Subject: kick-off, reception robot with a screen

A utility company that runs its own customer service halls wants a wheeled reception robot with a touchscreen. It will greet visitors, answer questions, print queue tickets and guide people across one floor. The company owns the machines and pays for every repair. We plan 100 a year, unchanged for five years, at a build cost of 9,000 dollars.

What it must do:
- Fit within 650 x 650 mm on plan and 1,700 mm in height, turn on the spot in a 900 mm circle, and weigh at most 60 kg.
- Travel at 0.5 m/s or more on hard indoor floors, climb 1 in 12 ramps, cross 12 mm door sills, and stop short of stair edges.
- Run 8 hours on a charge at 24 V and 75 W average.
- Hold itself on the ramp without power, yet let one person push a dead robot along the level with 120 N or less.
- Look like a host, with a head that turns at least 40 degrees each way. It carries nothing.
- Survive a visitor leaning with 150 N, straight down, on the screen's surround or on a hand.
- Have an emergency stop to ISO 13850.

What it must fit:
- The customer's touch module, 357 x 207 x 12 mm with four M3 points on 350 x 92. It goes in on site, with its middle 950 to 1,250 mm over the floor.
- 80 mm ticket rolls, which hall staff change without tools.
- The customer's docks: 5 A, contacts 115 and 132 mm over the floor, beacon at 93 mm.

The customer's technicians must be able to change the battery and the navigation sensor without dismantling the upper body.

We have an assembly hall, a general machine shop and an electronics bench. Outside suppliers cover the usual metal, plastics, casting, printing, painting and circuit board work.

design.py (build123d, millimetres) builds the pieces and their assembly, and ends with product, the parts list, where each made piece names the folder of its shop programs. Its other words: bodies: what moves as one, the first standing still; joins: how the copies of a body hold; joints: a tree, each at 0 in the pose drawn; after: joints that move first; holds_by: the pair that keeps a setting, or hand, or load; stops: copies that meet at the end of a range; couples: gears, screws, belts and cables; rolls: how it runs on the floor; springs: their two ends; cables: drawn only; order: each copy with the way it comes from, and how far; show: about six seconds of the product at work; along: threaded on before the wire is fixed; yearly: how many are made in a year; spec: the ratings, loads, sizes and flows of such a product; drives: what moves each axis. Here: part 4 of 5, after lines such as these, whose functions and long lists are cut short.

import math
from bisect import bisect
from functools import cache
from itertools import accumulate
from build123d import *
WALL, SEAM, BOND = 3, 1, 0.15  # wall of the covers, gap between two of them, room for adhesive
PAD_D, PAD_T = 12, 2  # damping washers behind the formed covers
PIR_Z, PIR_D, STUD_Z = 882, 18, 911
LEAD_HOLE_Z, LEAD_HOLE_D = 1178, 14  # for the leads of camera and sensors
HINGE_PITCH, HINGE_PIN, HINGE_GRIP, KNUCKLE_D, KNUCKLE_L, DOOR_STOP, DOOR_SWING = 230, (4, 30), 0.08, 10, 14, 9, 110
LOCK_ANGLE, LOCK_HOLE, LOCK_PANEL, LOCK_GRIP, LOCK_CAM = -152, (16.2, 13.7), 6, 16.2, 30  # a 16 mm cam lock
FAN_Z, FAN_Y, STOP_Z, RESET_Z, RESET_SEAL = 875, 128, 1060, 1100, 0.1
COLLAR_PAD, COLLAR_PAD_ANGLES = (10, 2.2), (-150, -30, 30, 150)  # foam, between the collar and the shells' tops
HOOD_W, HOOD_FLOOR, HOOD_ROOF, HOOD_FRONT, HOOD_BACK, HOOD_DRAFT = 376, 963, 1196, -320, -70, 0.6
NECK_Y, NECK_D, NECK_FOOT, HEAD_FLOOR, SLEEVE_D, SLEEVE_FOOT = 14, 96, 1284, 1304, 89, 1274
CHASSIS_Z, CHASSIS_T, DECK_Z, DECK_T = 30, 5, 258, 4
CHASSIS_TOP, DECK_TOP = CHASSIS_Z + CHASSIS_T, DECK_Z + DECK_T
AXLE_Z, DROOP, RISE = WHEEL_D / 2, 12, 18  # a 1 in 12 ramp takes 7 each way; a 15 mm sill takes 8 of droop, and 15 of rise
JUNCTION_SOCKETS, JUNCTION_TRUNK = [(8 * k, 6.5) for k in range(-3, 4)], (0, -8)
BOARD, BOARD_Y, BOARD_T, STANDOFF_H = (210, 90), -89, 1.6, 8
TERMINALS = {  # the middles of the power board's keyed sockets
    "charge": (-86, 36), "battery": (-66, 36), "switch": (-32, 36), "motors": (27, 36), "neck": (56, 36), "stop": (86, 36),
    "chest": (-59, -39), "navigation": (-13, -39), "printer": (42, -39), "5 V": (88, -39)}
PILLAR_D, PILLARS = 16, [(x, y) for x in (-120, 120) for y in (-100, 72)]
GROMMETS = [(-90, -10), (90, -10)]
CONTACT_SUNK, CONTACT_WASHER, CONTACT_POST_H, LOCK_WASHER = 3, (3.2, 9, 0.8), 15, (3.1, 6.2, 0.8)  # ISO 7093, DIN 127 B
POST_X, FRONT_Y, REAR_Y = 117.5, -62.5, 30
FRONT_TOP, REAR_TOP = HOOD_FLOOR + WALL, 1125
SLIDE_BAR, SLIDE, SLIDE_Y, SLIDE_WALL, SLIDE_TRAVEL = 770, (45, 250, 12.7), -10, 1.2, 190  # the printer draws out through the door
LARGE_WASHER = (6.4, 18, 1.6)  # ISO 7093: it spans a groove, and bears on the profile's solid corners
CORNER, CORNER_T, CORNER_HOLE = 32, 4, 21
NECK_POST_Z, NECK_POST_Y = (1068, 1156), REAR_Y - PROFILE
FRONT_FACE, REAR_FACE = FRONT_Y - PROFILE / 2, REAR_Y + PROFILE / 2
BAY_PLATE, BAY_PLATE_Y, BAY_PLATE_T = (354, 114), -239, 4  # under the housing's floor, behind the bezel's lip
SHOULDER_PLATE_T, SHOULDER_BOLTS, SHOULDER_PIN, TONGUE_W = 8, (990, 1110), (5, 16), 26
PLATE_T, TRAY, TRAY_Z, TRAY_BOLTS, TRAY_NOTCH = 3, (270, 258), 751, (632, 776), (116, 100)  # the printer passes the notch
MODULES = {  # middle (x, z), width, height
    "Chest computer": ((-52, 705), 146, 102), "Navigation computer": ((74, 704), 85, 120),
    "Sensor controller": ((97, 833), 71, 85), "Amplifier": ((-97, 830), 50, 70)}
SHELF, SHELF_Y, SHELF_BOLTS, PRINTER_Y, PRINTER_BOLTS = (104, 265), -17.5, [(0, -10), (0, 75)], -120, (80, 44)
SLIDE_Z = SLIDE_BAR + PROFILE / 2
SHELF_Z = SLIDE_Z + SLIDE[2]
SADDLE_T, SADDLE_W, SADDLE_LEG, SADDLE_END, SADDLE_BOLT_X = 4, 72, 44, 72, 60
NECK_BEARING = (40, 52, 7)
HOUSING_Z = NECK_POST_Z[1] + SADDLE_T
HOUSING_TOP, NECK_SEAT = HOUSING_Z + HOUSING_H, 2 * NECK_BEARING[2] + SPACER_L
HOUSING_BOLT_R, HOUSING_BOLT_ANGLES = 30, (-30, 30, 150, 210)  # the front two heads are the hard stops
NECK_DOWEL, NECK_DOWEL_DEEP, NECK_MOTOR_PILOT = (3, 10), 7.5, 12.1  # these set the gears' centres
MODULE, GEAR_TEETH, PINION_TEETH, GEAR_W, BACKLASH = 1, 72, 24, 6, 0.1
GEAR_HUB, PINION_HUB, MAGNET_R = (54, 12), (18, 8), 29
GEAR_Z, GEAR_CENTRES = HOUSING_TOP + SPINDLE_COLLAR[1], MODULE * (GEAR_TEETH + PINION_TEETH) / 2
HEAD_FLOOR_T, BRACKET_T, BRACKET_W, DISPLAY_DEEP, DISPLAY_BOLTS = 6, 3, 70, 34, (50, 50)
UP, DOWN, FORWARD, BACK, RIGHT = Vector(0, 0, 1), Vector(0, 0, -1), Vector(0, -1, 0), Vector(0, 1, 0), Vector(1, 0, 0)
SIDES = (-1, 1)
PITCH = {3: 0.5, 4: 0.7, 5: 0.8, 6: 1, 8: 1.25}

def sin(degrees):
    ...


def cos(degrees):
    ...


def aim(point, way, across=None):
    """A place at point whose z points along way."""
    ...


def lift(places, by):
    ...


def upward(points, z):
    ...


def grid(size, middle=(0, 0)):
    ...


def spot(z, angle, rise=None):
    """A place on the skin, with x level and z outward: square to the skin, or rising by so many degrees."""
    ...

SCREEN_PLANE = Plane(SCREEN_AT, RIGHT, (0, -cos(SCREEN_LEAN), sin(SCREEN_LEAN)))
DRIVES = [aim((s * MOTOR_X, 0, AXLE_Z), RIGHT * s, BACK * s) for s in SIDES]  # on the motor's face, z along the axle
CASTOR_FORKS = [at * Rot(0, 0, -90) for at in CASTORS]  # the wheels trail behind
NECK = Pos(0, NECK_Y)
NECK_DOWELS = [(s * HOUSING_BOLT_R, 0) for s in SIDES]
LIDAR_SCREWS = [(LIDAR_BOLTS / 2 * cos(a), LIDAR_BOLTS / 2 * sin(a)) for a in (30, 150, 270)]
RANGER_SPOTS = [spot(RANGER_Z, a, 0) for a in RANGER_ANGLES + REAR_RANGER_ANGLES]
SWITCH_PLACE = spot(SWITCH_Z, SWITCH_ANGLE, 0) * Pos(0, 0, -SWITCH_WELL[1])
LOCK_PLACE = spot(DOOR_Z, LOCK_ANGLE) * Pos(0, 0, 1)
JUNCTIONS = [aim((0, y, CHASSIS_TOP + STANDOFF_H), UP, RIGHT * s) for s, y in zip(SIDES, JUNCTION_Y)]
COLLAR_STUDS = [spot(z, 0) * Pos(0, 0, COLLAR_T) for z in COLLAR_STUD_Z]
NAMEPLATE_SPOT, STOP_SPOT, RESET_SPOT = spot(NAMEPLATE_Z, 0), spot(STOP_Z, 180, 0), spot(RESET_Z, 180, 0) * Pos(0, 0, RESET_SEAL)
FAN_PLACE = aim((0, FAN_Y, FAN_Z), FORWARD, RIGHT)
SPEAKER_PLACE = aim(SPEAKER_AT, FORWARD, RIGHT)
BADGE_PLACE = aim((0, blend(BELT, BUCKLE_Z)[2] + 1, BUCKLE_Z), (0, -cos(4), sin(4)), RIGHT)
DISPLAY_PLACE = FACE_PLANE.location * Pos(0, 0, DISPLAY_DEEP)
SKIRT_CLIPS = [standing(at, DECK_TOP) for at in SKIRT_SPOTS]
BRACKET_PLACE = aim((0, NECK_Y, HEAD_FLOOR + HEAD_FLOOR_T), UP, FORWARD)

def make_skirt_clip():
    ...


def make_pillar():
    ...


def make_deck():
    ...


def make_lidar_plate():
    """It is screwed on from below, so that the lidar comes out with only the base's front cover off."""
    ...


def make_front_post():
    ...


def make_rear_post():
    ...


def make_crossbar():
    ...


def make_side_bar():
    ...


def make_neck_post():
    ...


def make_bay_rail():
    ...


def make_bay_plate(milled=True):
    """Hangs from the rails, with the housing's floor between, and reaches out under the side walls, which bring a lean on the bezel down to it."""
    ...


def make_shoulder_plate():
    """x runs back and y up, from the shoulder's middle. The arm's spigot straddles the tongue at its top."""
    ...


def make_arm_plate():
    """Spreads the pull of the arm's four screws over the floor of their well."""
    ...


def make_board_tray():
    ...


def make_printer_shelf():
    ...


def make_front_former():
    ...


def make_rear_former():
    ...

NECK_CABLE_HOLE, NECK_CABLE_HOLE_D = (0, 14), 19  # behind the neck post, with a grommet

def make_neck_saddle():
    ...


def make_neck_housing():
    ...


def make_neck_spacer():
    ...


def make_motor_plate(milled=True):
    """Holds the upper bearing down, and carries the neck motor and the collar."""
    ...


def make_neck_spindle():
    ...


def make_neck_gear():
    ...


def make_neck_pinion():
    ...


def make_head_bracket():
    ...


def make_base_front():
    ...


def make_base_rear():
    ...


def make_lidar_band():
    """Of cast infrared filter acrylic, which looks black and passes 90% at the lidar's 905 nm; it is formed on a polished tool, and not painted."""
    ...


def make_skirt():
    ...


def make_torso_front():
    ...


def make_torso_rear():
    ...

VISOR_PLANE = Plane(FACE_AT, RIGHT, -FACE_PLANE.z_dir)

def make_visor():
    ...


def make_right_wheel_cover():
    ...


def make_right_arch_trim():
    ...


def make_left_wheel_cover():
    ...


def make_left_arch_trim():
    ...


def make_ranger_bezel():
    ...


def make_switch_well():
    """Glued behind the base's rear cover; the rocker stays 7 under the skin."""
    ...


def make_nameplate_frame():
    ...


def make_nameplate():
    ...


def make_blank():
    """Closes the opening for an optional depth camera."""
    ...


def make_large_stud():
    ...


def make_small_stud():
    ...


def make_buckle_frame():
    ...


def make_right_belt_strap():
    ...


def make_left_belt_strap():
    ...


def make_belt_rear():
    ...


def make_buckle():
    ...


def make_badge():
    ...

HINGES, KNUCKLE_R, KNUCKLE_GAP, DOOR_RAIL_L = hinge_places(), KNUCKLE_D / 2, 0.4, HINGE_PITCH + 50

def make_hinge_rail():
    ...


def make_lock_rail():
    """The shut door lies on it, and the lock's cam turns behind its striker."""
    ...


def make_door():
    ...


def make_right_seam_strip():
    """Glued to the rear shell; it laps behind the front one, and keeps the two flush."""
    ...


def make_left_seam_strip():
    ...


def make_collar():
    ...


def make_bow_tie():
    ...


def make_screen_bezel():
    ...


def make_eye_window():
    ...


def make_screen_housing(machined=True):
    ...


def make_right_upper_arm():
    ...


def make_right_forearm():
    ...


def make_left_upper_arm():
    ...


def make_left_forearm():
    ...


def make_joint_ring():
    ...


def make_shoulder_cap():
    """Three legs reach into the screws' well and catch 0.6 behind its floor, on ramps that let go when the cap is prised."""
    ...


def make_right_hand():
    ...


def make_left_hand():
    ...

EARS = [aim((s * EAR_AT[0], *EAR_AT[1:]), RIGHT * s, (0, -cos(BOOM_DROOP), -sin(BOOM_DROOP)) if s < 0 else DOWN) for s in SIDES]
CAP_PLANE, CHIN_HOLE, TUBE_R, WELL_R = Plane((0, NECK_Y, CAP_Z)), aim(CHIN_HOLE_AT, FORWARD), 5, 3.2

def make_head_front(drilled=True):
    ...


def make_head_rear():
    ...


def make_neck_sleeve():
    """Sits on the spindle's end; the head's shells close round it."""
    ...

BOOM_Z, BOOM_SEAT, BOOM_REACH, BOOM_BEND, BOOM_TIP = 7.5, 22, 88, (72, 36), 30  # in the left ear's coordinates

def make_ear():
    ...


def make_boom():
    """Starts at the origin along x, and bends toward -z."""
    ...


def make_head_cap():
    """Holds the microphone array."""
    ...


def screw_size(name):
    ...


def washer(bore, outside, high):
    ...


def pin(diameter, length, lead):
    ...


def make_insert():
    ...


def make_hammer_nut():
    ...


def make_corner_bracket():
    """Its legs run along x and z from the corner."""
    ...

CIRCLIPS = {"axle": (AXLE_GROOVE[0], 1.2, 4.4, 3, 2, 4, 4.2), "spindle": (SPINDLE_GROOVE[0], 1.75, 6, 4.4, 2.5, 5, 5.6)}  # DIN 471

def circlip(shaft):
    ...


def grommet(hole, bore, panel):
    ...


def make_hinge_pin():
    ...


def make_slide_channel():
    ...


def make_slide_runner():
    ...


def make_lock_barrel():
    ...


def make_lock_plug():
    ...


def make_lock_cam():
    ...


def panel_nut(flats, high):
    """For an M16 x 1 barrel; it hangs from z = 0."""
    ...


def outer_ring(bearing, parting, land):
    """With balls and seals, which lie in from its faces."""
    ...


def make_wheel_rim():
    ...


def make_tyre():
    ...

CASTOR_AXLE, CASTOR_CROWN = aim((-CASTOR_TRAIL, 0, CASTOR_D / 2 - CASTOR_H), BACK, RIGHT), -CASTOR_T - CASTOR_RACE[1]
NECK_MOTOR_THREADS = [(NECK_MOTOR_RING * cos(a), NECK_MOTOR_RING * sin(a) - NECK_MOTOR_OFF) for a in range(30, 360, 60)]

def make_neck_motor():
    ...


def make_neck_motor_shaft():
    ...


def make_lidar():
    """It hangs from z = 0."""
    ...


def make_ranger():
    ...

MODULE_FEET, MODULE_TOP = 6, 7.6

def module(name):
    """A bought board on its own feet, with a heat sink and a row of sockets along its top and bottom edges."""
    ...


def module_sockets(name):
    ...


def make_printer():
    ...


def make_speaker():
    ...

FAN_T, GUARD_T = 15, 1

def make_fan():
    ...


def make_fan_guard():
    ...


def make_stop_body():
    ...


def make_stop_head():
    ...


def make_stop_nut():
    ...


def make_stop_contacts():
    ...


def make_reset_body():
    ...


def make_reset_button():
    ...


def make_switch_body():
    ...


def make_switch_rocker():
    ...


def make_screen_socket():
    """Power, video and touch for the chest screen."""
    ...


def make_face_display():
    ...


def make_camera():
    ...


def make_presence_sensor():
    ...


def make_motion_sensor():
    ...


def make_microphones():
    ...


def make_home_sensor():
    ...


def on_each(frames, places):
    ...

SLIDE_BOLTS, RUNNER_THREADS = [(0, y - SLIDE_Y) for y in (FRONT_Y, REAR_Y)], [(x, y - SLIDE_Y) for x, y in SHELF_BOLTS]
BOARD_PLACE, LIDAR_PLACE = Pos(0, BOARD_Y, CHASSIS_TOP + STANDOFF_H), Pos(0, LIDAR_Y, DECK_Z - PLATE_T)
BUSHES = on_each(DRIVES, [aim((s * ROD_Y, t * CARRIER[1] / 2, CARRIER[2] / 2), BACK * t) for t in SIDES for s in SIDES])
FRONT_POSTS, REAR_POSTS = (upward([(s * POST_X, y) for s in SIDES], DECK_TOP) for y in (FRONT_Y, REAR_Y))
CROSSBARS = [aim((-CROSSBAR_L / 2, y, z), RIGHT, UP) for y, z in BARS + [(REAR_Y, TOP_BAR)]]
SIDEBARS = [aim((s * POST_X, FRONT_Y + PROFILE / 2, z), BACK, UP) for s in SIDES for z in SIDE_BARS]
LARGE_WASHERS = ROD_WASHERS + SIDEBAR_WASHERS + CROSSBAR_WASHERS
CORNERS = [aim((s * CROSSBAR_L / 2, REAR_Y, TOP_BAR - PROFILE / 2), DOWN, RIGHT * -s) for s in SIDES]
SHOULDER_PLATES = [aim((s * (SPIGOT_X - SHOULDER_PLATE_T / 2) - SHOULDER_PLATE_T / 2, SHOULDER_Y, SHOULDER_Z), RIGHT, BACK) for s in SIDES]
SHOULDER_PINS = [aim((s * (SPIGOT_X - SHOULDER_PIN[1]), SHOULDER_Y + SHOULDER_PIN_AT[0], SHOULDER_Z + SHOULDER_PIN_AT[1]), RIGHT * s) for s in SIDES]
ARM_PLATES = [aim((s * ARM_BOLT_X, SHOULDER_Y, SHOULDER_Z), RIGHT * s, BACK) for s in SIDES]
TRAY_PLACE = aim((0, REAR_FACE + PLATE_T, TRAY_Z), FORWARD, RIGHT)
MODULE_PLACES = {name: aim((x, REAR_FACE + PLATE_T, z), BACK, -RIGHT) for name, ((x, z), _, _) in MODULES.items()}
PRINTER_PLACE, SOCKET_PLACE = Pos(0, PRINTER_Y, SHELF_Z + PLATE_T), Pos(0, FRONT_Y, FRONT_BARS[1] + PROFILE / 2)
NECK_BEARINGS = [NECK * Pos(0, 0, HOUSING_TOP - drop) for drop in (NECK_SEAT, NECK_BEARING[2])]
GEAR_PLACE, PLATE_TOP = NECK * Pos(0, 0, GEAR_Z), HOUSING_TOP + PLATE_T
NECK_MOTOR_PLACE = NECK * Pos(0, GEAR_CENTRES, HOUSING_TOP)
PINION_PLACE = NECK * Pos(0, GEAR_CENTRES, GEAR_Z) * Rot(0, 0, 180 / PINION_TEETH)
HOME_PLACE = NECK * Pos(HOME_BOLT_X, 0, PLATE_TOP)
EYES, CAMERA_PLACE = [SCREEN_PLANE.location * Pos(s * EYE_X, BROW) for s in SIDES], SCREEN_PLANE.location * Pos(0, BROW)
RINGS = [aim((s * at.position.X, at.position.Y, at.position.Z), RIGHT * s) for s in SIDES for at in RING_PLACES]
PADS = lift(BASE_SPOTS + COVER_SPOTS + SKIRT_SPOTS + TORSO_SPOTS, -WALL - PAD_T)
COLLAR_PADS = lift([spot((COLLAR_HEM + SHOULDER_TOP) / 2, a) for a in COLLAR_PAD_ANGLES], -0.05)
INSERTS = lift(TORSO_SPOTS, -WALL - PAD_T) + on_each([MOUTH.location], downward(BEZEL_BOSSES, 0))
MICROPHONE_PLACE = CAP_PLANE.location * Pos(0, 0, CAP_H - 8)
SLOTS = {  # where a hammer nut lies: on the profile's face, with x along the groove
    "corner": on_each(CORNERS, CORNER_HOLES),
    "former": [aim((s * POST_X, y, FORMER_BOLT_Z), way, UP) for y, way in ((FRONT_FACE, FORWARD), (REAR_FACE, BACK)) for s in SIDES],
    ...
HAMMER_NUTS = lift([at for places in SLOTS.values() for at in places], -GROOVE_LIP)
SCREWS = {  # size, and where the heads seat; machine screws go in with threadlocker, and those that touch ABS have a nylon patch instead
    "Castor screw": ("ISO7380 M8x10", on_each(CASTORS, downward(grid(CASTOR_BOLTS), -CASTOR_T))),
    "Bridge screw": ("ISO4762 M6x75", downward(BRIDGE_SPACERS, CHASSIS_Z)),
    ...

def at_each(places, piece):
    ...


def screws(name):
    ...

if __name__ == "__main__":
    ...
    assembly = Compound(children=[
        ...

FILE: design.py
        *at_each(DRIVES, make_wheel_rim()),  # Wheel rim
        *at_each(DRIVES, make_tyre()),  # Tyre
        *at_each(upward(PILLARS, CHASSIS_TOP), make_pillar()),  # Pillar
        Pos(0, 0, DECK_Z) * make_deck(),  # Deck-1
        *at_each(upward(GROMMETS, DECK_TOP), grommet(25, 19, DECK_T)),  # Deck grommet
        LIDAR_PLACE * make_lidar_plate(),  # Lidar plate-1
        LIDAR_PLACE * make_lidar(),  # Lidar-1
        *at_each(SKIRT_CLIPS, make_skirt_clip()),  # Skirt clip
        *at_each(FRONT_POSTS, make_front_post()),  # Front post
        *at_each(REAR_POSTS, make_rear_post()),  # Rear post
        *at_each(CROSSBARS, make_crossbar()),  # Crossbar
        *at_each(SIDEBARS, make_side_bar()),  # Side bar
        *at_each(LARGE_WASHERS, washer(*LARGE_WASHER)),  # Large washer
        *at_each(CORNERS, make_corner_bracket()),  # Corner bracket
        Pos(0, NECK_POST_Y, NECK_POST_Z[0]) * make_neck_post(),  # Neck post-1
        *at_each(HAMMER_NUTS, make_hammer_nut()),  # Hammer nut
        Pos() * make_front_former(),  # Front former-1
        Pos() * make_rear_former(),  # Rear former-1
        *at_each(INSERTS, make_insert()),  # Insert
        SPEAKER_PLACE * make_speaker(),  # Speaker-1
        *at_each(upward([(s * POST_X, 0) for s in SIDES], FRONT_TOP), make_bay_rail()),  # Bay rail
        *at_each(SHOULDER_PLATES, make_shoulder_plate()),  # Shoulder plate
        *at_each(SHOULDER_PINS, pin(*SHOULDER_PIN, 0.5)),  # Shoulder pin
        TRAY_PLACE * make_board_tray(),  # Board tray-1
        MODULE_PLACES["Chest computer"] * module("Chest computer"),  # Chest computer-1
        MODULE_PLACES["Navigation computer"] * module("Navigation computer"),  # Navigation computer-1
        MODULE_PLACES["Sensor controller"] * module("Sensor controller"),  # Sensor controller-1
        MODULE_PLACES["Amplifier"] * module("Amplifier"),  # Amplifier-1
        Pos(0, SLIDE_Y, SLIDE_Z) * make_slide_channel(),  # Slide channel-1
        Pos(0, SLIDE_Y, SLIDE_Z) * make_slide_runner(),  # Slide runner-1
        Pos(0, 0, SHELF_Z) * make_printer_shelf(),  # Printer shelf-1
        PRINTER_PLACE * make_printer(),  # Ticket printer-1
        SOCKET_PLACE * make_screen_socket(),  # Screen socket-1
        NECK * Pos(0, 0, REAR_TOP) * make_neck_saddle(),  # Neck saddle-1
        NECK * Pos(*NECK_CABLE_HOLE, HOUSING_Z) * grommet(NECK_CABLE_HOLE_D, 15, SADDLE_T),  # Neck grommet-1
        NECK * Pos(0, 0, HOUSING_Z) * make_neck_housing(),  # Neck housing-1
        *at_each(on_each([NECK], upward(NECK_DOWELS, HOUSING_TOP - NECK_DOWEL_DEEP)), pin(*NECK_DOWEL, 0.3)),  # Neck dowel
        *at_each(NECK_BEARINGS, outer_ring(NECK_BEARING, 44, 50)),  # Neck bearing outer ring
        *at_each(NECK_BEARINGS, washer(NECK_BEARING[0], 44, NECK_BEARING[2])),  # Neck bearing inner ring
        NECK_BEARINGS[0] * Pos(0, 0, NECK_BEARING[2]) * make_neck_spacer(),  # Neck bearing spacer-1
        NECK * Pos(0, 0, HOUSING_TOP) * make_neck_spindle(),  # Neck spindle-1
        NECK_BEARINGS[0] * Pos(0, 0, -CIRCLIPS["spindle"][1]) * circlip("spindle"),  # Spindle circlip-1
        NECK * Pos(0, 0, HOUSING_TOP) * make_motor_plate(),  # Motor plate-1
        NECK_MOTOR_PLACE * Rot(0, 0, 180) * make_neck_motor(),  # Neck gearmotor-1
        PINION_PLACE * Pos(0, 0, HOUSING_TOP - GEAR_Z) * make_neck_motor_shaft(),  # Neck gearmotor shaft-1
        PINION_PLACE * make_neck_pinion(),  # Neck pinion-1
        GEAR_PLACE * make_neck_gear(),  # Neck gear-1
        GEAR_PLACE * Pos(0, -HOUSING_BOLT_R, GEAR_W - 10) * pin(4, 10, 0.4),  # Stop pin-1
        GEAR_PLACE * Pos(MAGNET_R, 0) * pin(6, 3, 0.2),  # Home magnet-1
        HOME_PLACE * make_home_sensor(),  # Home sensor-1
        *at_each(PADS, washer(3.2, PAD_D, PAD_T)),  # Damping washer
        Pos() * make_base_front(),  # Base front-1
        Pos() * make_base_rear(),  # Base rear-1
        Pos() * make_lidar_band(),  # Lidar band-1
        *at_each(RANGER_SPOTS, make_ranger_bezel()),  # Ranger bezel
        *at_each(RANGER_SPOTS, make_ranger()),  # Ultrasonic ranger
        Pos() * make_switch_well(),  # Switch well-1
        SWITCH_PLACE * make_switch_body(),  # Main switch-1
        SWITCH_PLACE * make_switch_rocker(),  # Main switch rocker-1
        Pos() * make_left_wheel_cover(),  # Left wheel cover-1
        Pos() * make_right_wheel_cover(),  # Right wheel cover-1
        Pos() * make_left_arch_trim(),  # Left arch trim-1
        Pos() * make_right_arch_trim(),  # Right arch trim-1
        Pos() * make_skirt(),  # Skirt-1
        Pos() * make_nameplate_frame(),  # Nameplate frame-1
        NAMEPLATE_SPOT * Pos(0, 0, 2) * make_nameplate(),  # Nameplate-1
        Pos() * make_torso_front(),  # Torso front-1
        Pos() * make_torso_rear(),  # Torso rear-1
        Pos() * make_left_seam_strip(),  # Left seam strip-1
        Pos() * make_right_seam_strip(),  # Right seam strip-1
        Pos() * make_blank(),  # Blanking plate-1
        spot(PIR_Z, 0, 0) * make_motion_sensor(),  # Motion sensor-1
        spot(STUD_Z, 0, 0) * make_small_stud(),  # Chest stud-1
        Pos() * make_hinge_rail(),  # Hinge rail-1
        Pos() * make_lock_rail(),  # Lock rail-1
        Pos() * make_door(),  # Service door-1
        *at_each(lift(HINGES, -HINGE_PIN[1] / 2), make_hinge_pin()),  # Hinge pin
        LOCK_PLACE * make_lock_barrel(),  # Lock barrel-1
        LOCK_PLACE * make_lock_plug(),  # Lock plug-1
        LOCK_PLACE * Pos(0, 0, -LOCK_GRIP) * make_lock_cam(),  # Lock cam-1
        LOCK_PLACE * Pos(0, 0, -LOCK_PANEL) * panel_nut(19, 2.5),  # Lock nut-1
        FAN_PLACE * make_fan(),  # Fan-1
        FAN_PLACE * Pos(0, 0, FAN_T) * make_fan_guard(),  # Fan guard-1
        STOP_SPOT * make_stop_body(),  # Stop button body-1
        STOP_SPOT * make_stop_head(),  # Stop button head-1
        STOP_SPOT * Pos(0, 0, 2 - WALL) * make_stop_nut(),  # Stop button nut-1
        STOP_SPOT * make_stop_contacts(),  # Stop button contacts-1
        RESET_SPOT * make_reset_body(),  # Reset button body-1
        RESET_SPOT * make_reset_button(),  # Reset button-1
        RESET_SPOT * Pos(0, 0, -WALL - RESET_SEAL) * panel_nut(18, 3),  # Reset button nut-1
        Pos() * make_buckle_frame(),  # Buckle frame-1
        Pos() * make_left_belt_strap(),  # Left belt strap-1
        Pos() * make_right_belt_strap(),  # Right belt strap-1
        Pos() * make_belt_rear(),  # Belt rear-1
        Pos() * make_buckle(),  # Buckle-1
        BADGE_PLACE * make_badge(),  # Badge-1
        Pos() * make_screen_housing(),  # Screen housing-1
        Pos(0, 0, HOOD_FLOOR - BAY_PLATE_T) * make_bay_plate(),  # Bay plate-1
        SCREEN_PLANE.location * make_screen_bezel(),  # Screen bezel-1
        *at_each(lift(EYES, -2), make_eye_window()),  # Sensor window
        *at_each(EYES, make_presence_sensor()),  # Presence sensor
        CAMERA_PLACE * make_camera(),  # Camera-1
        Pos() * make_left_upper_arm(),  # Left upper arm-1
        Pos() * make_right_upper_arm(),  # Right upper arm-1
        Pos() * make_left_forearm(),  # Left forearm-1
        Pos() * make_right_forearm(),  # Right forearm-1
        Pos() * make_left_hand(),  # Left hand-1
        Pos() * make_right_hand(),  # Right hand-1
        *at_each(RINGS, make_joint_ring()),  # Joint ring
        *at_each(ARM_PLATES, make_arm_plate()),  # Arm plate
        *at_each(RINGS[::2], make_shoulder_cap()),  # Shoulder cap
        *at_each(COLLAR_PADS, pin(*COLLAR_PAD, 0.1)),  # Collar pad
        Pos() * make_collar(),  # Collar-1
        Pos() * make_bow_tie(),  # Bow tie-1
        COLLAR_STUDS[0] * make_large_stud(),  # Upper collar stud-1
        COLLAR_STUDS[1] * make_small_stud(),  # Lower collar stud-1
        NECK * make_neck_sleeve(),  # Neck sleeve-1
        BRACKET_PLACE * make_head_bracket(),  # Head bracket-1
        DISPLAY_PLACE * make_face_display(),  # Face display-1
        Pos() * make_head_rear(),  # Head rear-1
        Pos() * make_head_front(),  # Head front-1
        VISOR_PLANE.location * make_visor(),  # Visor-1
        *at_each(EARS, make_ear()),  # Ear
        EARS[0] * Pos(BOOM_SEAT, 0, BOOM_Z) * make_boom(),  # Boom-1
        CAP_PLANE.location * make_head_cap(),  # Head cap-1
        MICROPHONE_PLACE * make_microphones(),  # Microphone array-1
        *screws("Castor screw"),  # Castor screw
        *screws("Bridge screw"),  # Bridge screw
        *screws("Cliff sensor screw"),  # Cliff sensor screw
        *screws("Strap screw"),  # Strap screw
        *screws("Driver screw"),  # Driver screw
        *screws("Board screw"),  # Board screw
        *screws("Dock screw"),  # Dock screw
        *screws("Contact screw"),  # Contact screw
        *screws("Terminal screw"),  # Terminal screw
        *screws("Base clip screw"),  # Base clip screw
        *screws("Rod screw"),  # Rod screw
        *screws("Spring cap screw"),  # Spring cap screw
        *screws("Motor screw"),  # Motor screw
        *screws("Wheel screw"),  # Wheel screw
        *screws("Pillar screw"),  # Pillar screw
        *screws("Lidar screw"),  # Lidar screw
        *screws("Lidar plate screw"),  # Lidar plate screw
        *screws("Skirt clip screw"),  # Skirt clip screw
        *screws("Post screw"),  # Post screw
        *screws("Crossbar screw"),  # Crossbar screw
        *screws("Side bar screw"),  # Side bar screw
        *screws("Corner screw"),  # Corner screw
        *screws("Former screw"),  # Former screw
        *screws("Neck post screw"),  # Neck post screw
        *screws("Saddle screw"),  # Saddle screw
        *screws("Saddle top screw"),  # Saddle top screw
        *screws("Rail screw"),  # Rail screw
        *screws("Shoulder screw"),  # Shoulder screw
        *screws("Tray screw"),  # Tray screw
        *screws("Slide screw"),  # Slide screw
        *screws("Shelf screw"),  # Shelf screw
        *screws("Socket screw"),  # Socket screw
        *screws("Module screw"),  # Module screw
        *screws("Printer screw"),  # Printer screw
        *screws("Speaker screw"),  # Speaker screw
        *screws("Housing screw"),  # Housing screw
        *screws("Neck motor screw"),  # Neck motor screw
        *screws("Home sensor screw"),  # Home sensor screw
        *screws("Gear set screw"),  # Gear set screw
        *screws("Pinion set screw"),  # Pinion set screw
        *screws("Base screw"),  # Base screw
        *screws("Wheel cover screw"),  # Wheel cover screw
        *screws("Skirt screw"),  # Skirt screw
        *screws("Torso screw"),  # Torso screw
        *screws("Fan screw"),  # Fan screw
        *screws("Belt screw"),  # Belt screw
        *screws("Housing floor screw"),  # Housing floor screw
        *screws("Bezel screw"),  # Bezel screw
        *screws("Arm screw"),  # Arm screw
        *screws("Collar screw"),  # Collar screw
        *screws("Head screw"),  # Head screw
        *screws("Display screw"),  # Display screw
        *screws("Head tab screw"),  # Head tab screw
        *screws("Head shell screw"),  # Head shell screw
    ])


# ---------------------------------------------------------------- product
def xyz(point):
    return [round(v, 3) + 0 for v in Vector(point)]


def made(material, finish, folder=None, **more):
    return {"folder": folder, "material": material, "finish": finish, **more}


def bought(name, material, finish, grams, **more):
    return {"bought": name, "material": material, "finish": finish, "grams": grams, **more}


def thread(d, start, end, male=False, pitch=None):
    return {"male": male, "d": d, "pitch": pitch or PITCH[d], "from": xyz(start), "to": xyz(end)}


def tapped(points, d, depth):
    return [thread(d, (x, y, 0), (x, y, depth)) for x, y in points]


def copies(name, *numbers):
    return [f"{name}-{k}" for k in numbers]


def put(names, way, travel):
    return {"put": [names] if isinstance(names, str) else names, "from": xyz(way), "travel": travel}


def each(name, places, travel, numbers=None):
    """Steps that put copies in along their own z; those that come the same way share a step."""
    ways = {}
    for k in numbers or range(1, len(places) + 1):
        ways.setdefault(tuple(xyz(Plane(places[k - 1]).z_dir * math.copysign(1, travel))), []).append(f"{name}-{k}")
    return [put(names, way, abs(travel)) for way, names in ways.items()]


def screw_in(name, numbers=None, room=2):
    size, places = SCREWS[name]
    return each(name, places, screw_size(size)[2] + room, numbers)


def nuts_in(slot):
    """Each hammer nut is pushed into its groove and turned a quarter; its spring keeps it there."""
    first = sum(len(places) for places in list(SLOTS.values())[:list(SLOTS).index(slot)])
    return [{**put(f"Hammer nut-{k}", way, 8), "turn": {"at": xyz(at.position), "axis": xyz(way), "angle": 90}}
            for k, at in enumerate(SLOTS[slot], first + 1) for way in [Plane(at).z_dir]]


def aside(name, *steps):
    return {"group": name, "steps": [{"put": steps[0]} if isinstance(steps[0], list) else steps[0], *steps[1:]]}


STEEL, ALUMINIUM, PROFILE_ALLOY = "mild steel S235", "aluminium 6061-T6", "aluminium 6063-T6"
WHITE, GREEN, BLACK = "#f3f3f0 paint", "#0d3b2e paint", "#141414 paint"
GEARMOTOR = "brushless gear motor 24 V 60 W, 80 mm flange, 50:1, 60 rpm, with Hall sensors, encoder and spring-applied brake of 0.06 N m"
WHEEL = "drive wheel 180 x 45, solid rubber tyre on an aluminium rim"
CASTOR = "swivel castor, top plate 77 x 67, 75 x 25 rubber, 60 kg"
NECK_MOTOR = "gear motor 37 mm, 24 V, 35 rpm, 0.7 N m, encoder"
THIN_BEARING = "thin section bearing 40 x 52 x 7, radial, 3.4 kN"
STOP_BUTTON = "emergency stop button 22 mm, 40 mm head, twist release, 2 NC"
MAIN_SWITCH = "round rocker switch, hole 23, on-off, 16 A 250 V"
RESET_BUTTON = "stainless reset push button for a 16.2 hole, momentary, 1 NO, 3 A, with plug"
CAM_LOCK = "quarter-turn cam lock M16 x 1, 16 long, with a screw-on cam of 30"
RING_TERMINAL = "crimp ring terminal M3, red, 0.5-1.5 mm2"
BALL_SLIDE = "centre-mount ball slide 45 x 250, opens 190, hold-in detent, 10 kg"

PIECES = {
    "Chassis plate": made(STEEL, BLACK), "Castor bridge": made(STEEL, "zinc steel"), "Battery strap": made(STEEL, "zinc steel"),
    "Battery mat": made("foam", "black rubber"), "Base clip": made(STEEL, "zinc steel"), "Skirt clip": made(STEEL, "zinc steel"),
    "Bridge clip": made(STEEL, "zinc steel"), "Lidar plate": made(ALUMINIUM, "aluminium"), "Switch well": made("PA12", "black plastic"),
    "Axle spacer": made(STEEL, "steel"), "Arm plate": made(STEEL, "zinc steel"), "Bay plate": made(ALUMINIUM, WHITE),
    "Pillar": made(ALUMINIUM, "aluminium"), "Deck": made(ALUMINIUM, "aluminium"), "Dock block": made("PA12", "black plastic"),
    "Charging contact": made("brass C260", "nickel"), "Power board": made("FR4", "green plastic"), "Junction board": made("FR4", "green plastic"),
    "Wheel carrier": made(ALUMINIUM, "aluminium"), "Wheel bearing spacer": made(ALUMINIUM, "aluminium", "wheel_spacer"),
    "Axle": made("steel C45", "steel"), "Guide rod": made("stainless steel 303", "stainless steel"), "Spring": made("spring steel", "steel"),
    "Spring cap": made(ALUMINIUM, "aluminium"), "Buffer": made("rubber", "black rubber"), "Bump stop": made("rubber", "black rubber"),
    **{name: made(PROFILE_ALLOY, "aluminium") for name in ("Front post", "Rear post", "Crossbar", "Side bar", "Neck post")},
    "Bay rail": made(ALUMINIUM, WHITE), "Shoulder plate": made(STEEL, "zinc steel"), "Board tray": made(ALUMINIUM, "aluminium"),
    "Printer shelf": made(ALUMINIUM, "aluminium"), "Front former": made("PA12", "grey plastic"), "Rear former": made("PA12", "grey plastic"),
    "Neck saddle": made(STEEL, "zinc steel"), "Neck housing": made(ALUMINIUM, "aluminium"), "Neck bearing spacer": made(ALUMINIUM, "aluminium", "neck_spacer"),
    "Motor plate": made(ALUMINIUM, "aluminium"), "Neck spindle": made(ALUMINIUM, "aluminium"), "Neck gear": made("brass C360", "brass"),
    "Neck pinion": made("steel C45", "steel"), "Head bracket": made(STEEL, "zinc steel"),
    **{name: made("ABS", WHITE) for name in ("Base front", "Base rear", "Skirt", "Screen housing", "Screen bezel", "Head front", "Head rear")},
    **{name: made("ABS", WHITE, inside=BLACK) for name in ("Torso front", "Torso rear")},
    "Lidar band": made("acrylic", "#0a0a0a plastic"), "Visor": made("acrylic", "#16191b plastic"),
    "Nameplate": made("acrylic", "white plastic"), "Sensor window": made("acrylic", "#0a0a0a plastic", "eye_window"),
    **{name: made("PA12", WHITE) for name in (
        "Left wheel cover", "Right wheel cover", "Buckle", "Left upper arm", "Right upper arm", "Left forearm", "Right forearm", "Shoulder cap", "Neck sleeve")},
    **{name: made("PA12", GREEN) for name in (
        "Left arch trim", "Right arch trim", "Buckle frame", "Left belt strap", "Right belt strap", "Belt rear", "Badge", "Joint ring", "Collar", "Ear")},
    **{name: made("PA12", BLACK) for name in ("Ranger bezel", "Nameplate frame", "Left hand", "Right hand", "Bow tie", "Head cap")},
    "Blanking plate": made("PA12", WHITE, "blank"), "Service door": made("PA12", WHITE, "door"),
    **{name: made("PA12", "grey plastic") for name in ("Hinge rail", "Lock rail", "Left seam strip", "Right seam strip")},
    "Chest stud": made("PA12", WHITE, "small_stud"), "Lower collar stud": made("PA12", BLACK, "small_stud"), "Upper collar stud": made("PA12", BLACK, "large_stud"),
    "Boom": made("stainless steel 304", WHITE),
    "Castor plate": bought(CASTOR, "zinc steel", "zinc steel", 153), "Castor fork": bought(CASTOR, "zinc steel", "zinc steel", 194),
    "Castor wheel": bought(CASTOR, "rubber", "grey", 92),
    "Wheel gearmotor": bought(GEARMOTOR, "steel", "dark grey paint", 2080), "Wheel gearmotor shaft": bought(GEARMOTOR, "steel", "steel", 72),
    "Wheel rim": bought(WHEEL, "aluminium", "aluminium", 420), "Tyre": bought(WHEEL, "rubber", "black rubber", 390),
    "Wheel bearing outer ring": {"bought": "BEARING 6005"}, "Wheel bearing inner ring": {"bought": "BEARING 6005"},
    "Bush": bought("flanged plain bush 12 x 14 x 15, flange 20, plastic", "filled pa6 with solid lubricant", "dark grey plastic", 1.1),
    "Key": bought("parallel key DIN6885 A 5 x 5 x 20, steel C45", "steel C45", "bright steel", 3.7),
    "Axle circlip": bought("shaft circlip DIN 471 25 x 1.2, groove 23.9 x 1.3", "spring steel", "blackened spring steel", 1.8),
    "Spindle circlip": bought("shaft circlip DIN 471 40 x 1.75, groove 37.5 x 1.85", "spring steel", "blackened spring steel", 6),
    "Neck bearing outer ring": bought(THIN_BEARING, "bearing steel", "ground steel", 18.6),
    "Neck bearing inner ring": bought(THIN_BEARING, "bearing steel", "ground steel", 13.3),
    "Neck gearmotor": bought(NECK_MOTOR, "steel", "zinc steel", 175, threads=tapped(NECK_MOTOR_THREADS, 3, -3)),
    "Neck gearmotor shaft": bought(NECK_MOTOR, "steel", "steel", 7),
    "Stop pin": {"bought": "ISO2338 4x10"}, "Home magnet": {"bought": "MAGNET 6x3"}, "Insert": {"bought": "INSERT M3x4"},
    "Neck dowel": {"bought": "ISO2338 3x10"}, "Shoulder pin": {"bought": "ISO2338 5x16"},
    "Hinge pin": bought("slotted spring pin ISO 8752 4 x 30", "spring steel", "oiled spring steel", 1.8),
    "Large washer": bought("large or penny washer ISO7093 M6, 18 x 1.6, zinc steel", "zinc steel", "zinc steel", 2.8),
    "Bridge spacer": bought("aluminium round spacer M6 x 65, outside 16", "aluminium", "aluminium", 29.6),
    "Hammer nut": bought("hammer nut with spring leaf, slot 6, M5, steel", "mild steel", "zinc steel", 1, threads=[thread(5, (0, 0, 1.3), (0, 0, -3.1))]),
    "Corner bracket": bought("die-cast corner bracket 32 x 32 for profile 25", "aluminium", "aluminium", 19),

    **{name: bought(f"male-female hexagon standoff M3 x {high} + 6, 5.5 across flats, brass", "brass", "brass", grams,
                    threads=[thread(3, (0, 0, 0), (0, 0, -6), True), thread(3, (0, 0, high), (0, 0, high - 6))])
       for name, high, grams in (("Standoff", STANDOFF_H, 1.8), ("Terminal post", CONTACT_POST_H, 3.3))},
    "Dock washer": bought("large or penny washer ISO7093 M3, 9 x 0.8, zinc steel", "zinc steel", "zinc steel", 0.35),
    "Ring terminal": bought(RING_TERMINAL, "copper, tinned", "tin", 0.42), "Terminal sleeve": bought(RING_TERMINAL, "pvc", "red plastic", 0.08),
    "Terminal washer": bought("spring lock washer M3, DIN 127 B, 3.1 x 6.2 x 0.8", "spring steel", "zinc steel", 0.11),
    "Deck grommet": bought("push-in rubber grommet 25 x 19, 4 mm panel", "rubber", "black rubber", 3),
    "Neck grommet": bought("push-in rubber grommet 19 x 15, 4 mm panel", "rubber", "black rubber", 1.4),
    "Collar pad": bought("self-adhesive foam pad 10 x 2.2", "foam", "black rubber", 0.03),
    "Slide channel": bought(BALL_SLIDE, "zinc steel", "zinc steel", 160),
    "Slide runner": bought(BALL_SLIDE, "zinc steel", "zinc steel", 150, threads=[thread(4, (x, y, SLIDE[2]), (x, y, SLIDE[2] - 3)) for x, y in RUNNER_THREADS]),
    "Lock barrel": bought(CAM_LOCK, "zinc die-cast", "chrome", 11.6, threads=[thread(16, (0, 0, 0), (0, 0, -16), True, 1)]),
    "Lock plug": bought(CAM_LOCK, "zinc die-cast", "chrome", 8.5), "Lock cam": bought(CAM_LOCK, "zinc steel", "zinc steel", 8),
    "Lock nut": bought(CAM_LOCK, "zinc steel", "zinc steel", 2.2, threads=[thread(16, (0, 0, 0), (0, 0, -2.5), pitch=1)]),
    "Damping washer": bought("self-adhesive EPDM washer 3.2 x 12 x 2", "rubber EPDM", "black rubber", 0.3),
    "Battery": bought("LiFePO4 battery pack 24 V 30 Ah, with protection board, thermistor and CAN gauge, 30 A", "plastic", "#27508f plastic", 6200),
    "Motor driver": bought("dual brushless motor driver 24 V, 2 x 10 A, CAN, two brake outputs, braking when its supply drops", "aluminium", "black paint", 330),
    "Lidar": bought("lidar 360 degrees, 25 m, 5 V 2.5 W, USB", "plastic", "black plastic", 190, threads=tapped(LIDAR_SCREWS, 3, -5)),
    "Ultrasonic ranger": bought("ultrasonic ranging module 5 V, 1.5 m, one signal wire", "plastic", "#0a0a0a plastic", 9),
    "Cliff sensor": bought("time-of-flight cliff sensor 5 V, pulse-width output, in an angled housing", "plastic", "black plastic", 6),
    "Dock receiver": bought("infrared docking receiver 5 V", "plastic", "#0a0a0a plastic", 5),
    "Chest computer": bought("single-board computer 12 V 12 W, with heat sink, USB, HDMI, Ethernet and wireless", "FR4", "green plastic", 190),
    "Navigation computer": bought("navigation computer 12 V 10 W, with heat sink, inertial sensor and CAN", "FR4", "green plastic", 150),
    "Sensor controller": bought("sensor controller 12 V 1 W, with 20 sensor inputs, a separately fed 3 A motor bridge and a fan output", "FR4", "blue plastic", 45),
    "Amplifier": bought("class D amplifier module 12 V 5 W", "FR4", "blue plastic", 30),
    "Ticket printer": bought("kiosk thermal printer 24 V 1.5 A, 80 mm paper, with cutter and roll", "steel", "grey paint", 850, threads=tapped(grid(PRINTER_BOLTS), 4, 6)),
    "Speaker": bought("square-framed loudspeaker 52 mm, 4 ohm, 5 W", "zinc steel", "black paint", 105),
    "Fan": bought("brushless fan 60 x 15, 12 V 1.2 W, 28 m3/h", "pbt, glass-filled", "black plastic", 41),
    "Fan guard": bought("finger guard for a 60 mm fan, steel", "mild steel", "chrome", 13),
    "Screen socket": bought("flanged socket block for 12 V, HDMI and USB", "plastic", "black plastic", 35),
    "Face display": bought("8 inch display module 5 V 2.5 W, HDMI", "glass", "black plastic", 190, threads=tapped(grid(DISPLAY_BOLTS), 3, -5)),
    "Camera": bought("USB camera module, 2 megapixels, 5 V 1 W", "plastic", "#0a0a0a plastic", 18),
    "Presence sensor": bought("infrared distance sensor 5 V", "plastic", "black plastic", 5),
    "Motion sensor": bought("passive infrared motion sensor 5 V", "plastic", "white plastic", 6),
    "Microphone array": bought("USB array of six microphones, 5 V", "FR4", "green plastic", 14),
    "Home sensor": bought("Hall switch module 5 V", "FR4", "blue plastic", 2),
    "Stop button body": bought(STOP_BUTTON, "pa6", "black plastic", 14, threads=[thread(22, (0, 0, -13), (0, 0, -0.5), True, 1.5)]),
    "Stop button head": bought(STOP_BUTTON, "pa6", "red plastic", 14), "Stop button contacts": bought(STOP_BUTTON, "pa6", "grey plastic", 28),
    "Stop button nut": bought(STOP_BUTTON, "pa6", "grey plastic", 4, threads=[thread(22, (0, 0, -8), (0, 0, -2), pitch=1.5)]),
    "Reset button body": bought(RESET_BUTTON, "stainless steel 304", "stainless steel", 13.7, threads=[thread(16, (0, 0, 0), (0, 0, -15), True, 1)]),
    "Reset button": bought(RESET_BUTTON, "stainless steel 304", "stainless steel", 2.3),
    "Reset button nut": bought(RESET_BUTTON, "nickel brass", "nickel", 2.4, threads=[thread(16, (0, 0, 0), (0, 0, -3), pitch=1)]),
    "Main switch": bought(MAIN_SWITCH, "pa6", "black plastic", 6), "Main switch rocker": bought(MAIN_SWITCH, "pc", "black plastic", 2.5),
    **{name: {"bought": size} for name, (size, _) in SCREWS.items()}}
for name in ("Base screw", "Skirt screw", "Wheel cover screw"):
    PIECES[name]["finish"] = "zinc steel"
for name, piece in PIECES.items():
    if "bought" not in piece:
        piece["folder"] = piece["folder"] or name.lower().replace(" ", "_")

HANDS = {1: "left", 2: "right"}  # as seen from the front


def of_side(k, count):
    return range((k - 1) * count + 1, k * count + 1)


def drive_bodies(k):
    return {
        f"{HANDS[k]} drive": [
            f"Wheel carrier-{k}", f"Wheel gearmotor-{k}", f"Wheel bearing spacer-{k}", *copies("Wheel bearing outer ring", *of_side(k, 2)),
            *copies("Bush", *of_side(k, 4)), *copies("Motor screw", *of_side(k, 4))],
        f"{HANDS[k]} wheel": [
            *[f"{name}-{k}" for name in ("Axle", "Axle spacer", "Axle circlip", "Wheel gearmotor shaft", "Key", "Wheel rim", "Tyre")],
            *copies("Wheel bearing inner ring", *of_side(k, 2)), *copies("Wheel screw", *of_side(k, 4))]}


def drive_joints(k):
    """The wheel rises over a sill, and drops into a dip of the floor."""
    at, side = xyz(DRIVES[k - 1].position), HANDS[k]
    return [{"name": f"{side} suspension", "type": "slide", "on": "frame", "moves": f"{side} drive", "at": at, "axis": xyz(UP), "range": [-DROOP, RISE]},
            {"name": f"{side} wheel", "type": "hinge", "on": f"{side} drive", "moves": f"{side} wheel", "at": at, "axis": xyz(RIGHT)}]


def castor_joints(k):
    at = CASTOR_FORKS[k - 1]
    return [{"name": f"castor swivel {k}", "type": "hinge", "on": "frame", "moves": f"castor fork {k}", "at": xyz(at.position), "axis": xyz(UP)},
            {"name": f"castor wheel {k}", "type": "hinge", "on": f"castor fork {k}", "moves": f"castor wheel {k}", "at": xyz((at * CASTOR_AXLE).position), "axis": xyz(RIGHT)}]


def bearing(kind, k):
    return [f"{kind} bearing outer ring-{k}", f"{kind} bearing inner ring-{k}"]


def drive_steps(k):
    out, side = Plane(DRIVES[k - 1]).z_dir, HANDS[k]
    return [
        aside(f"{side} motor", [f"Wheel gearmotor-{k}", f"Wheel gearmotor shaft-{k}"], put(f"Key-{k}", Plane(DRIVES[k - 1]).x_dir, 8)),
        aside(f"{side} drive", [f"Wheel carrier-{k}"], *each("Bush", BUSHES, 16, of_side(k, 4)),
              put(f"Axle-{k}", out, 55), put(bearing("Wheel", 2 * k), -out, 50), put([f"Wheel bearing spacer-{k}", f"Axle spacer-{k}"], -out, 40),
              put(bearing("Wheel", 2 * k - 1), -out, 20), put(f"Axle circlip-{k}", -out, 8), put(f"@{side} motor", -out, 40), *screw_in("Motor screw", of_side(k, 4)),
              put([f"Wheel rim-{k}", f"Tyre-{k}"], out, 20), *screw_in("Wheel screw", of_side(k, 4))),
        put(f"@{side} drive", UP, 180)]


def bridge_steps(k):
    castors = [put([f"Castor plate-{n}", f"Castor fork-{n}", f"Castor wheel-{n}"], DOWN, 40) for n in of_side(k, 2)]
    return [aside(f"bridge {k}", [f"Castor bridge-{k}"], *castors, *screw_in("Castor screw", of_side(k, 8))), put(f"@bridge {k}", UP, 70)]


def arm_steps(k):
    out, side = RIGHT * SIDES[k - 1], HANDS[k]
    return [aside(f"{side} arm", [f"{side.title()} forearm-1"], put(f"{side.title()} upper arm-1", UP, 60), put(f"{side.title()} hand-1", FORWARD, 15),
                  *each("Joint ring", RINGS, 12, of_side(k, 2))),
            put(f"@{side} arm", out, 70), put(f"Arm plate-{k}", out, 90), *screw_in("Arm screw", of_side(k, 4)), put(f"Shoulder cap-{k}", out, 20)]


def ranger_steps(*numbers):
    return [*each("Ranger bezel", RANGER_SPOTS, 16, numbers), *each("Ultrasonic ranger", RANGER_SPOTS, -16, numbers)]


def cover_steps(k):
    out, side = RIGHT * SIDES[k - 1], HANDS[k].title()
    return [aside(f"wheel cover {k}", [f"{side} wheel cover-1"], put(f"{side} arch trim-1", UP, 30)), put(f"@wheel cover {k}", out, 30)]


FOUR, SCREEN_OUT, FACE_OUT, LOCK_OUT = (1, 2, 3, 4), SCREEN_PLANE.z_dir, VISOR_PLANE.z_dir, Plane(LOCK_PLACE).z_dir
BRIDGE_PADS, BASE_PADS, SKIRT_PADS, TORSO_PADS = range(1, 9), range(9, 13), range(13, 21), range(21, 25)
NECK_RANGE, STOP_TRAVEL, RESET_TRAVEL = 45, 5, 2.5

ORDER = [
    {"put": ["Chassis plate-1"]},
    put(copies("Guide rod", *FOUR), UP, 10), *each("Large washer", LARGE_WASHERS, 5, FOUR), *screw_in("Rod screw"),
    put(copies("Pillar", *FOUR), UP, 10), *screw_in("Pillar screw", FOUR),
    put(copies("Base clip", *FOUR), UP, 10), *screw_in("Base clip screw", BASE_PADS),
    put(copies("Cliff sensor", *range(1, 9)), UP, 10), *screw_in("Cliff sensor screw"),
    put(copies("Standoff", *range(1, 15)), UP, 10), put(["Power board-1", *copies("Junction board", 1, 2)], UP, 60), *screw_in("Board screw"),
    put(copies("Bridge spacer", *range(1, 9)), UP, 10), *bridge_steps(1), *bridge_steps(2), *screw_in("Bridge screw"),
    put(copies("Bridge clip", *BRIDGE_PADS), UP, 30), *screw_in("Base clip screw", BRIDGE_PADS), *each("Damping washer", PADS, 5, [*BRIDGE_PADS, *BASE_PADS]),
    put("Motor driver-1", UP, 40), *screw_in("Driver screw"),
    aside("dock", ["Dock block-1"], put(copies("Charging contact", 1, 2), BACK, 5), put(copies("Dock washer", *FOUR), FORWARD, 5), *screw_in("Contact screw"),
          put(copies("Terminal post", 1, 2), FORWARD, 20), *[put([f"Ring terminal-{k}", f"Terminal sleeve-{k}"], FORWARD, 5) for k in (1, 2)],
          put(copies("Terminal washer", 1, 2), FORWARD, 5), *screw_in("Terminal screw"), put("Dock receiver-1", FORWARD, 20)),
    put("@dock", UP, 60), *screw_in("Dock screw"),
    put(copies("Buffer", *FOUR), UP, 140), *drive_steps(1), *drive_steps(2),
    put(copies("Bump stop", *FOUR), UP, 50), put(copies("Spring", *FOUR), UP, 70), put(copies("Spring cap", *FOUR), UP, 45), *screw_in("Spring cap screw"),
    put("Battery mat-1", UP, 20), put("Battery-1", UP, 190), put("Battery strap-1", UP, 190), *screw_in("Strap screw"),
    aside("upright frame", ["Deck-1"], put(copies("Deck grommet", 1, 2), UP, 12),
          put(copies("Skirt clip", *range(1, 9)), UP, 10), *screw_in("Skirt clip screw"), *each("Damping washer", PADS, 5, SKIRT_PADS),
          put(copies("Front post", 1, 2) + copies("Rear post", 1, 2), UP, 10), *screw_in("Post screw"),
          put(copies("Side bar", 1, 2), -RIGHT, 30), put(copies("Side bar", 3, 4), RIGHT, 30),
          *each("Large washer", LARGE_WASHERS, 5, range(5, 13)), *screw_in("Side bar screw"),
          put(copies("Crossbar", 1, 2), FORWARD, 30), put(copies("Crossbar", 3, 4), BACK, 30),
          *each("Large washer", LARGE_WASHERS, 5, range(13, 19)), *screw_in("Crossbar screw"),
          *nuts_in("corner"), put(copies("Corner bracket", 1, 2), BACK, 30), *screw_in("Corner screw", room=CORNER)),
    put("@upright frame", UP, 60), *screw_in("Pillar screw", range(5, 9)),
    aside("lidar", ["Lidar plate-1"], put("Lidar-1", DOWN, 10), *screw_in("Lidar screw")), put("@lidar", DOWN, 10), *screw_in("Lidar plate screw"),
    aside("front former", ["Front former-1"], *each("Insert", INSERTS, 8, (1, 2)), put("Speaker-1", FORWARD, 40), *screw_in("Speaker screw")),
    aside("rear former", ["Rear former-1"], *each("Insert", INSERTS, 8, (3, 4))),
    *nuts_in("former"), put("@front former", FORWARD, 20), put("@rear former", BACK, 20), *screw_in("Former screw"),
    aside("base front", ["Base front-1"], put("Lidar band-1", BACK, 60), *ranger_steps(1, 2, 3)),
    aside("base rear", ["Base rear-1"], *ranger_steps(4, 5), *each("Switch well", [SWITCH_PLACE], -20),
          put(["Main switch-1", "Main switch rocker-1"], Plane(SWITCH_PLACE).z_dir, 45)),
    put("@base front", FORWARD, 300), put("@base rear", BACK, 280), *screw_in("Base screw"), *cover_steps(1), *cover_steps(2), *screw_in("Wheel cover screw"),
    aside("skirt", ["Skirt-1"], *each("Nameplate frame", [NAMEPLATE_SPOT], 20), *each("Nameplate", [NAMEPLATE_SPOT], 6)),
    put("@skirt", UP, 880), *screw_in("Skirt screw"), *each("Damping washer", PADS, 6, TORSO_PADS),
    aside("tray", ["Board tray-1"], put([f"{name}-1" for name in MODULES], BACK, 10), *screw_in("Module screw")),
    *nuts_in("tray"), put("@tray", BACK, 20), *screw_in("Tray screw"),
    aside("printer", ["Printer shelf-1"], put("Ticket printer-1", UP, 10), *screw_in("Printer screw")),
    *nuts_in("slide"), put(["Slide channel-1", "Slide runner-1"], UP, 20), *screw_in("Slide screw", room=12),
    put("@printer", UP, 20), *screw_in("Shelf screw"),
    *nuts_in("socket"), put("Screen socket-1", UP, 40), *screw_in("Socket screw"),
    *nuts_in("rail"), put(copies("Bay rail", 1, 2), UP, 20), *screw_in("Rail screw"),
    *[aside(f"shoulder {k}", [f"Shoulder plate-{k}"], *each("Shoulder pin", SHOULDER_PINS, -10, [k])) for k in HANDS],
    *nuts_in("shoulder"), put("@shoulder 1", -RIGHT, 10), put("@shoulder 2", RIGHT, 10), *screw_in("Shoulder screw"),
    *nuts_in("neck post"), put("Neck post-1", FORWARD, 20), *screw_in("Neck post screw"),
    *nuts_in("saddle"), put("Neck saddle-1", UP, 50), *screw_in("Saddle screw"), *screw_in("Saddle top screw"), put("Neck grommet-1", UP, 12),
    aside("spindle", ["Neck spindle-1"], put(bearing("Neck", 2), DOWN, 45), put("Neck bearing spacer-1", DOWN, 40), put(bearing("Neck", 1), DOWN, 20),
          put("Spindle circlip-1", DOWN, 10)),
    aside("neck motor", ["Motor plate-1"], put(["Neck gearmotor-1", "Neck gearmotor shaft-1"], DOWN, 30), *screw_in("Neck motor screw"),
          put("Neck pinion-1", UP, 20), *screw_in("Pinion set screw"), put("Home sensor-1", UP, 10), *screw_in("Home sensor screw")),
    aside("neck gear", ["Neck gear-1"], put(["Stop pin-1", "Home magnet-1"], DOWN, 12)),
    aside("neck housing", ["Neck housing-1"], put(copies("Neck dowel", 1, 2), UP, 10)),
    put("@neck housing", UP, 20), put("@spindle", UP, 45), put("@neck motor", UP, 170), *screw_in("Housing screw"),
    put("@neck gear", UP, 95), *screw_in("Gear set screw"),
    aside("torso front", ["Torso front-1"], put(["Blanking plate-1", "Motion sensor-1"], BACK, 20), put("Chest stud-1", FORWARD, 8)),
    aside("door", ["Service door-1"], put("Fan-1", FORWARD, 20), put("Fan guard-1", FORWARD, 5), *screw_in("Fan screw"),
          put(["Lock barrel-1", "Lock plug-1"], LOCK_OUT, 20), put("Lock nut-1", -LOCK_OUT, 12)),
    aside("torso rear", ["Torso rear-1"], {"put": ["Hinge rail-1"], "path": [xyz(RIGHT * -25), xyz(FORWARD * 160)]}, put("Lock rail-1", FORWARD, 160),
          put("@door", Plane(HINGES[0]).y_dir, 70), *each("Hinge pin", HINGES, 35), put("Lock cam-1", -LOCK_OUT, 10),
          put("Left seam strip-1", RIGHT, 20), put("Right seam strip-1", -RIGHT, 20),
          put(["Stop button body-1", "Stop button head-1"], BACK, 20), put("Stop button nut-1", FORWARD, 15), put("Stop button contacts-1", FORWARD, 15),
          put(["Reset button body-1", "Reset button-1"], BACK, 30), put("Reset button nut-1", FORWARD, 30)),
    put("@torso front", FORWARD, 260), put("@torso rear", BACK, 180), *screw_in("Torso screw"),
    aside("belt", ["Buckle frame-1"], put(["Left belt strap-1", "Right belt strap-1"], BACK, 30), put("Buckle-1", FORWARD, 20), put("Badge-1", Plane(BADGE_PLACE).z_dir, 12)),
    put("@belt", FORWARD, 220), put("Belt rear-1", BACK, 150), *screw_in("Belt screw"),
    put("Screen housing-1", FORWARD, 200), put("Bay plate-1", DOWN, 10), *screw_in("Housing floor screw"),
    aside("bezel", ["Screen bezel-1"], *each("Insert", INSERTS, 8, range(5, 9)),
          put(copies("Sensor window", 1, 2), SCREEN_OUT, 6), put(copies("Presence sensor", 1, 2), -SCREEN_OUT, 45),
          put("Camera-1", -SCREEN_OUT, 45)),
    put("@bezel", SCREEN_OUT, 60), *screw_in("Bezel screw"), *arm_steps(1), *arm_steps(2),
    aside("collar", ["Collar-1"], put("Bow tie-1", FORWARD, 10), *each("Upper collar stud", COLLAR_STUDS[:1], 8), *each("Lower collar stud", COLLAR_STUDS[1:], 8)),
    *each("Collar pad", COLLAR_PADS, 5), put("@collar", UP, 110), *screw_in("Collar screw"),
    aside("face display", ["Head bracket-1"], put("Face display-1", FACE_OUT, 10), *screw_in("Display screw")),
    put("Neck sleeve-1", UP, 40), put("@face display", UP, 20), *screw_in("Head screw"),
    aside("cap", ["Head cap-1"], put("Microphone array-1", DOWN, 40)),
    aside("head rear", ["Head rear-1"], *each("Ear", EARS, 15), put("@cap", UP, 20)), put("@head rear", BACK, 110), *screw_in("Head tab screw"),
    aside("head front", ["Head front-1"], put("Visor-1", FORWARD, 30)), put("@head front", FORWARD, 100), *screw_in("Head shell screw"),
    put("Boom-1", Plane(EARS[0]).x_dir, 20)]

GLUED = {
    "Base front-1": ["Lidar band-1", *copies("Ranger bezel", 1, 2, 3)], "Base rear-1": ["Switch well-1", *copies("Ranger bezel", 4, 5)],
    **{f"Ranger bezel-{k}": [f"Ultrasonic ranger-{k}"] for k in range(1, 6)}, "Dock block-1": ["Dock receiver-1"],
    "Left wheel cover-1": ["Left arch trim-1"], "Right wheel cover-1": ["Right arch trim-1"], "Nameplate frame-1": ["Skirt-1", "Nameplate-1"],
    "Torso front-1": ["Blanking plate-1", "Motion sensor-1", "Chest stud-1", *copies("Collar pad", 2, 3)],
    "Torso rear-1": ["Hinge rail-1", "Lock rail-1", "Left seam strip-1", "Right seam strip-1", *copies("Collar pad", 1, 4)],
    "Neck gear-1": ["Home magnet-1"], "Neck spindle-1": copies("Neck bearing inner ring", 1, 2),
    "Buckle frame-1": ["Left belt strap-1", "Right belt strap-1", "Buckle-1"], "Buckle-1": ["Badge-1"],
    "Screen bezel-1": ["Camera-1", *copies("Sensor window", 1, 2), *copies("Presence sensor", 1, 2)],
    **{f"{side.title()} upper arm-1": [f"{side.title()} forearm-1", f"Joint ring-{2 * k - 1}"] for k, side in HANDS.items()},
    **{f"{side.title()} forearm-1": [f"{side.title()} hand-1", f"Joint ring-{2 * k}"] for k, side in HANDS.items()},
    "Collar-1": ["Bow tie-1", "Upper collar stud-1", "Lower collar stud-1"],
    "Head rear-1": [*copies("Ear", 1, 2), "Head cap-1"], "Ear-1": ["Boom-1"], "Head front-1": ["Visor-1"], "Head cap-1": ["Microphone array-1"],
    **{f"{kind} clip-{k}": [f"Damping washer-{n}"]
       for kind, pads in (("Bridge", BRIDGE_PADS), ("Base", BASE_PADS), ("Skirt", SKIRT_PADS)) for k, n in enumerate(pads, 1)},
    "Front former-1": copies("Damping washer", *TORSO_PADS[:2]), "Rear former-1": copies("Damping washer", *TORSO_PADS[2:])}
PRESSED = {  # the knurled inserts are pressed in hot, so that the plastic flows round them
    **{f"Wheel carrier-{k}": copies("Bush", *of_side(k, 4)) for k in HANDS}, **{f"Guide rod-{k}": [f"Buffer-{k}", f"Bump stop-{k}"] for k in FOUR},
    "Front former-1": copies("Insert", 1, 2), "Rear former-1": copies("Insert", 3, 4),
    "Screen bezel-1": copies("Insert", 5, 6, 7, 8), "Service door-1": copies("Hinge pin", 1, 2),
    "Neck housing-1": copies("Neck dowel", 1, 2), **{f"Shoulder plate-{k}": [f"Shoulder pin-{k}"] for k in HANDS},
    "Neck gear-1": ["Stop pin-1"], **{f"Axle-{k}": copies("Wheel bearing inner ring", *of_side(k, 2)) for k in HANDS}}
SNAPPED = {
    "Switch well-1": ["Main switch-1"], "Axle-1": ["Axle circlip-1"], "Axle-2": ["Axle circlip-2"], "Neck spindle-1": ["Spindle circlip-1"],
    "Deck-1": copies("Deck grommet", 1, 2), "Neck saddle-1": ["Neck grommet-1"],
    **{f"{side.title()} upper arm-1": [f"Shoulder cap-{k}"] for k, side in HANDS.items()}}


def lead(d, start, *corners, end, colour="black", last=None):
    """A cable from plug to plug, which leaves each along its z and takes corners at over three diameters' radius.

    With last = (body, n), the end and the n corners before it move with that body.
    """
    radius = 3.3 * d
    first, final = Plane(start), Plane(end)
    points = [first.origin, first.offset(radius + 1).origin, *map(Vector, corners), final.offset(radius + 1).origin, final.origin]
    bodies = [last[0] if last and k >= len(points) - 2 - last[1] else "frame" for k in range(len(points))]
    through = [[bodies[0], xyz(points[0]), xyz(first.z_dir)]]
    for body, before, corner, after in zip(bodies[1:], points, points[1:], points[2:]):
        into, onward = (corner - before).normalized(), (after - corner).normalized()
        setback = radius * math.tan(math.radians(into.get_angle(onward) / 2))
        if setback > 0.5:
            through += [[body, xyz(corner - into * setback), xyz(into)], [body, xyz(corner + onward * setback), xyz(onward)]]
    return {"d": d, "finish": f"{colour} rubber", "through": through + [[bodies[-1], xyz(points[-1]), xyz(-final.z_dir)]]}


def terminal(name, across=0):
    return BOARD_PLACE * Pos(*TERMINALS[name], BOARD_T) * Pos(across, 0)


def port(name, row, k):
    """Socket k, counted along x, in a module's bottom (-1) or top (1) row."""
    (x, z), _, height = MODULES[name]
    return aim((x + module_sockets(name)[k], REAR_FACE + PLATE_T + MODULE_FEET + 10, z + row * (height / 2 - 6)), BACK)


def behind(at, depth, across=0):
    return at * aim((across, 0, -depth), DOWN)


def riser(side, k, start, top):
    """From over start to place k of five in a deck grommet, and up beside the post."""
    x, y = (middle + 5.5 * f(72 * k) for middle, f in zip(GROMMETS[side], (cos, sin)))
    low = 196 + 8 * k
    return (start.position.X, start.position.Y, low), (x, y, low), (x, y, top)


def up_to_tray(d, side, k, start, end, *over, colour="black"):
    """Over some corners, up through the deck, back under the tray's edge, and up to a socket."""
    top = UNDER_TRAY + (5 if k > 2 else 0)  # the front two pass over the others
    climb = riser(side, k, Pos(over[-1]) if over else start, top)
    x, y = end.position.X, end.position.Y + 3.3 * d + 1
    return lead(d, start, *over, *climb, (x, y, top), end=end, colour=colour)


def down_post(side, k, top):
    """Down behind a rear post, toward the top of the tray."""
    x = side * (POST_X + 7 - 5 * k)
    return (x, REAR_FACE + 14, top), (x, REAR_FACE + 33, OVER_TRAY + 10)


def into_head(d, k, end):
    """From the chest computer up the left post, through the saddle's grommet and the spindle. Its plugs, micro HDMI and JST, are 11 wide at most."""
    x, level = 4.4 * k - 2.2, NECK_POST_Z[1] - 15 - 5 * k
    return lead(d, port(CHEST, 1, k + 1), *down_post(-1, k + 1, level)[::-1], (12 * k - 24, 62, level), (x, NECK_WAY + 4, level), (x, NECK_Y + 5, HOUSING_Z + 26),
                (x, NECK_Y, HEAD_FLOOR + 31), end=end, last=("head", 1))


def from_bezel(d, side, start, before_hole, end):
    """Through the lead hole, with a service loop behind it: the bezel stands 150 off its housing while the screen is screwed in."""
    loop = [(2, before_hole), (2, -90), (90, -80), (90, -57), (15, -57), (15, -34)]
    return lead(d, start, *[(side * x, y, LEAD_HOLE_Z) for x, y in loop], (side * 100, -30, 1150), *down_post(side, 0, 1150), end=end)


def to_junction(end, k, start, *corners):
    """A sensor's own lead to socket k, counted along x from the middle, of the front (0) or rear (1) junction board."""
    socket = JUNCTIONS[end] * Pos(*JUNCTION_SOCKETS[3 + SIDES[end] * k], BOARD_T)
    return lead(3, start, *corners, (socket.position.X, socket.position.Y, corners[-1][2]), end=socket)
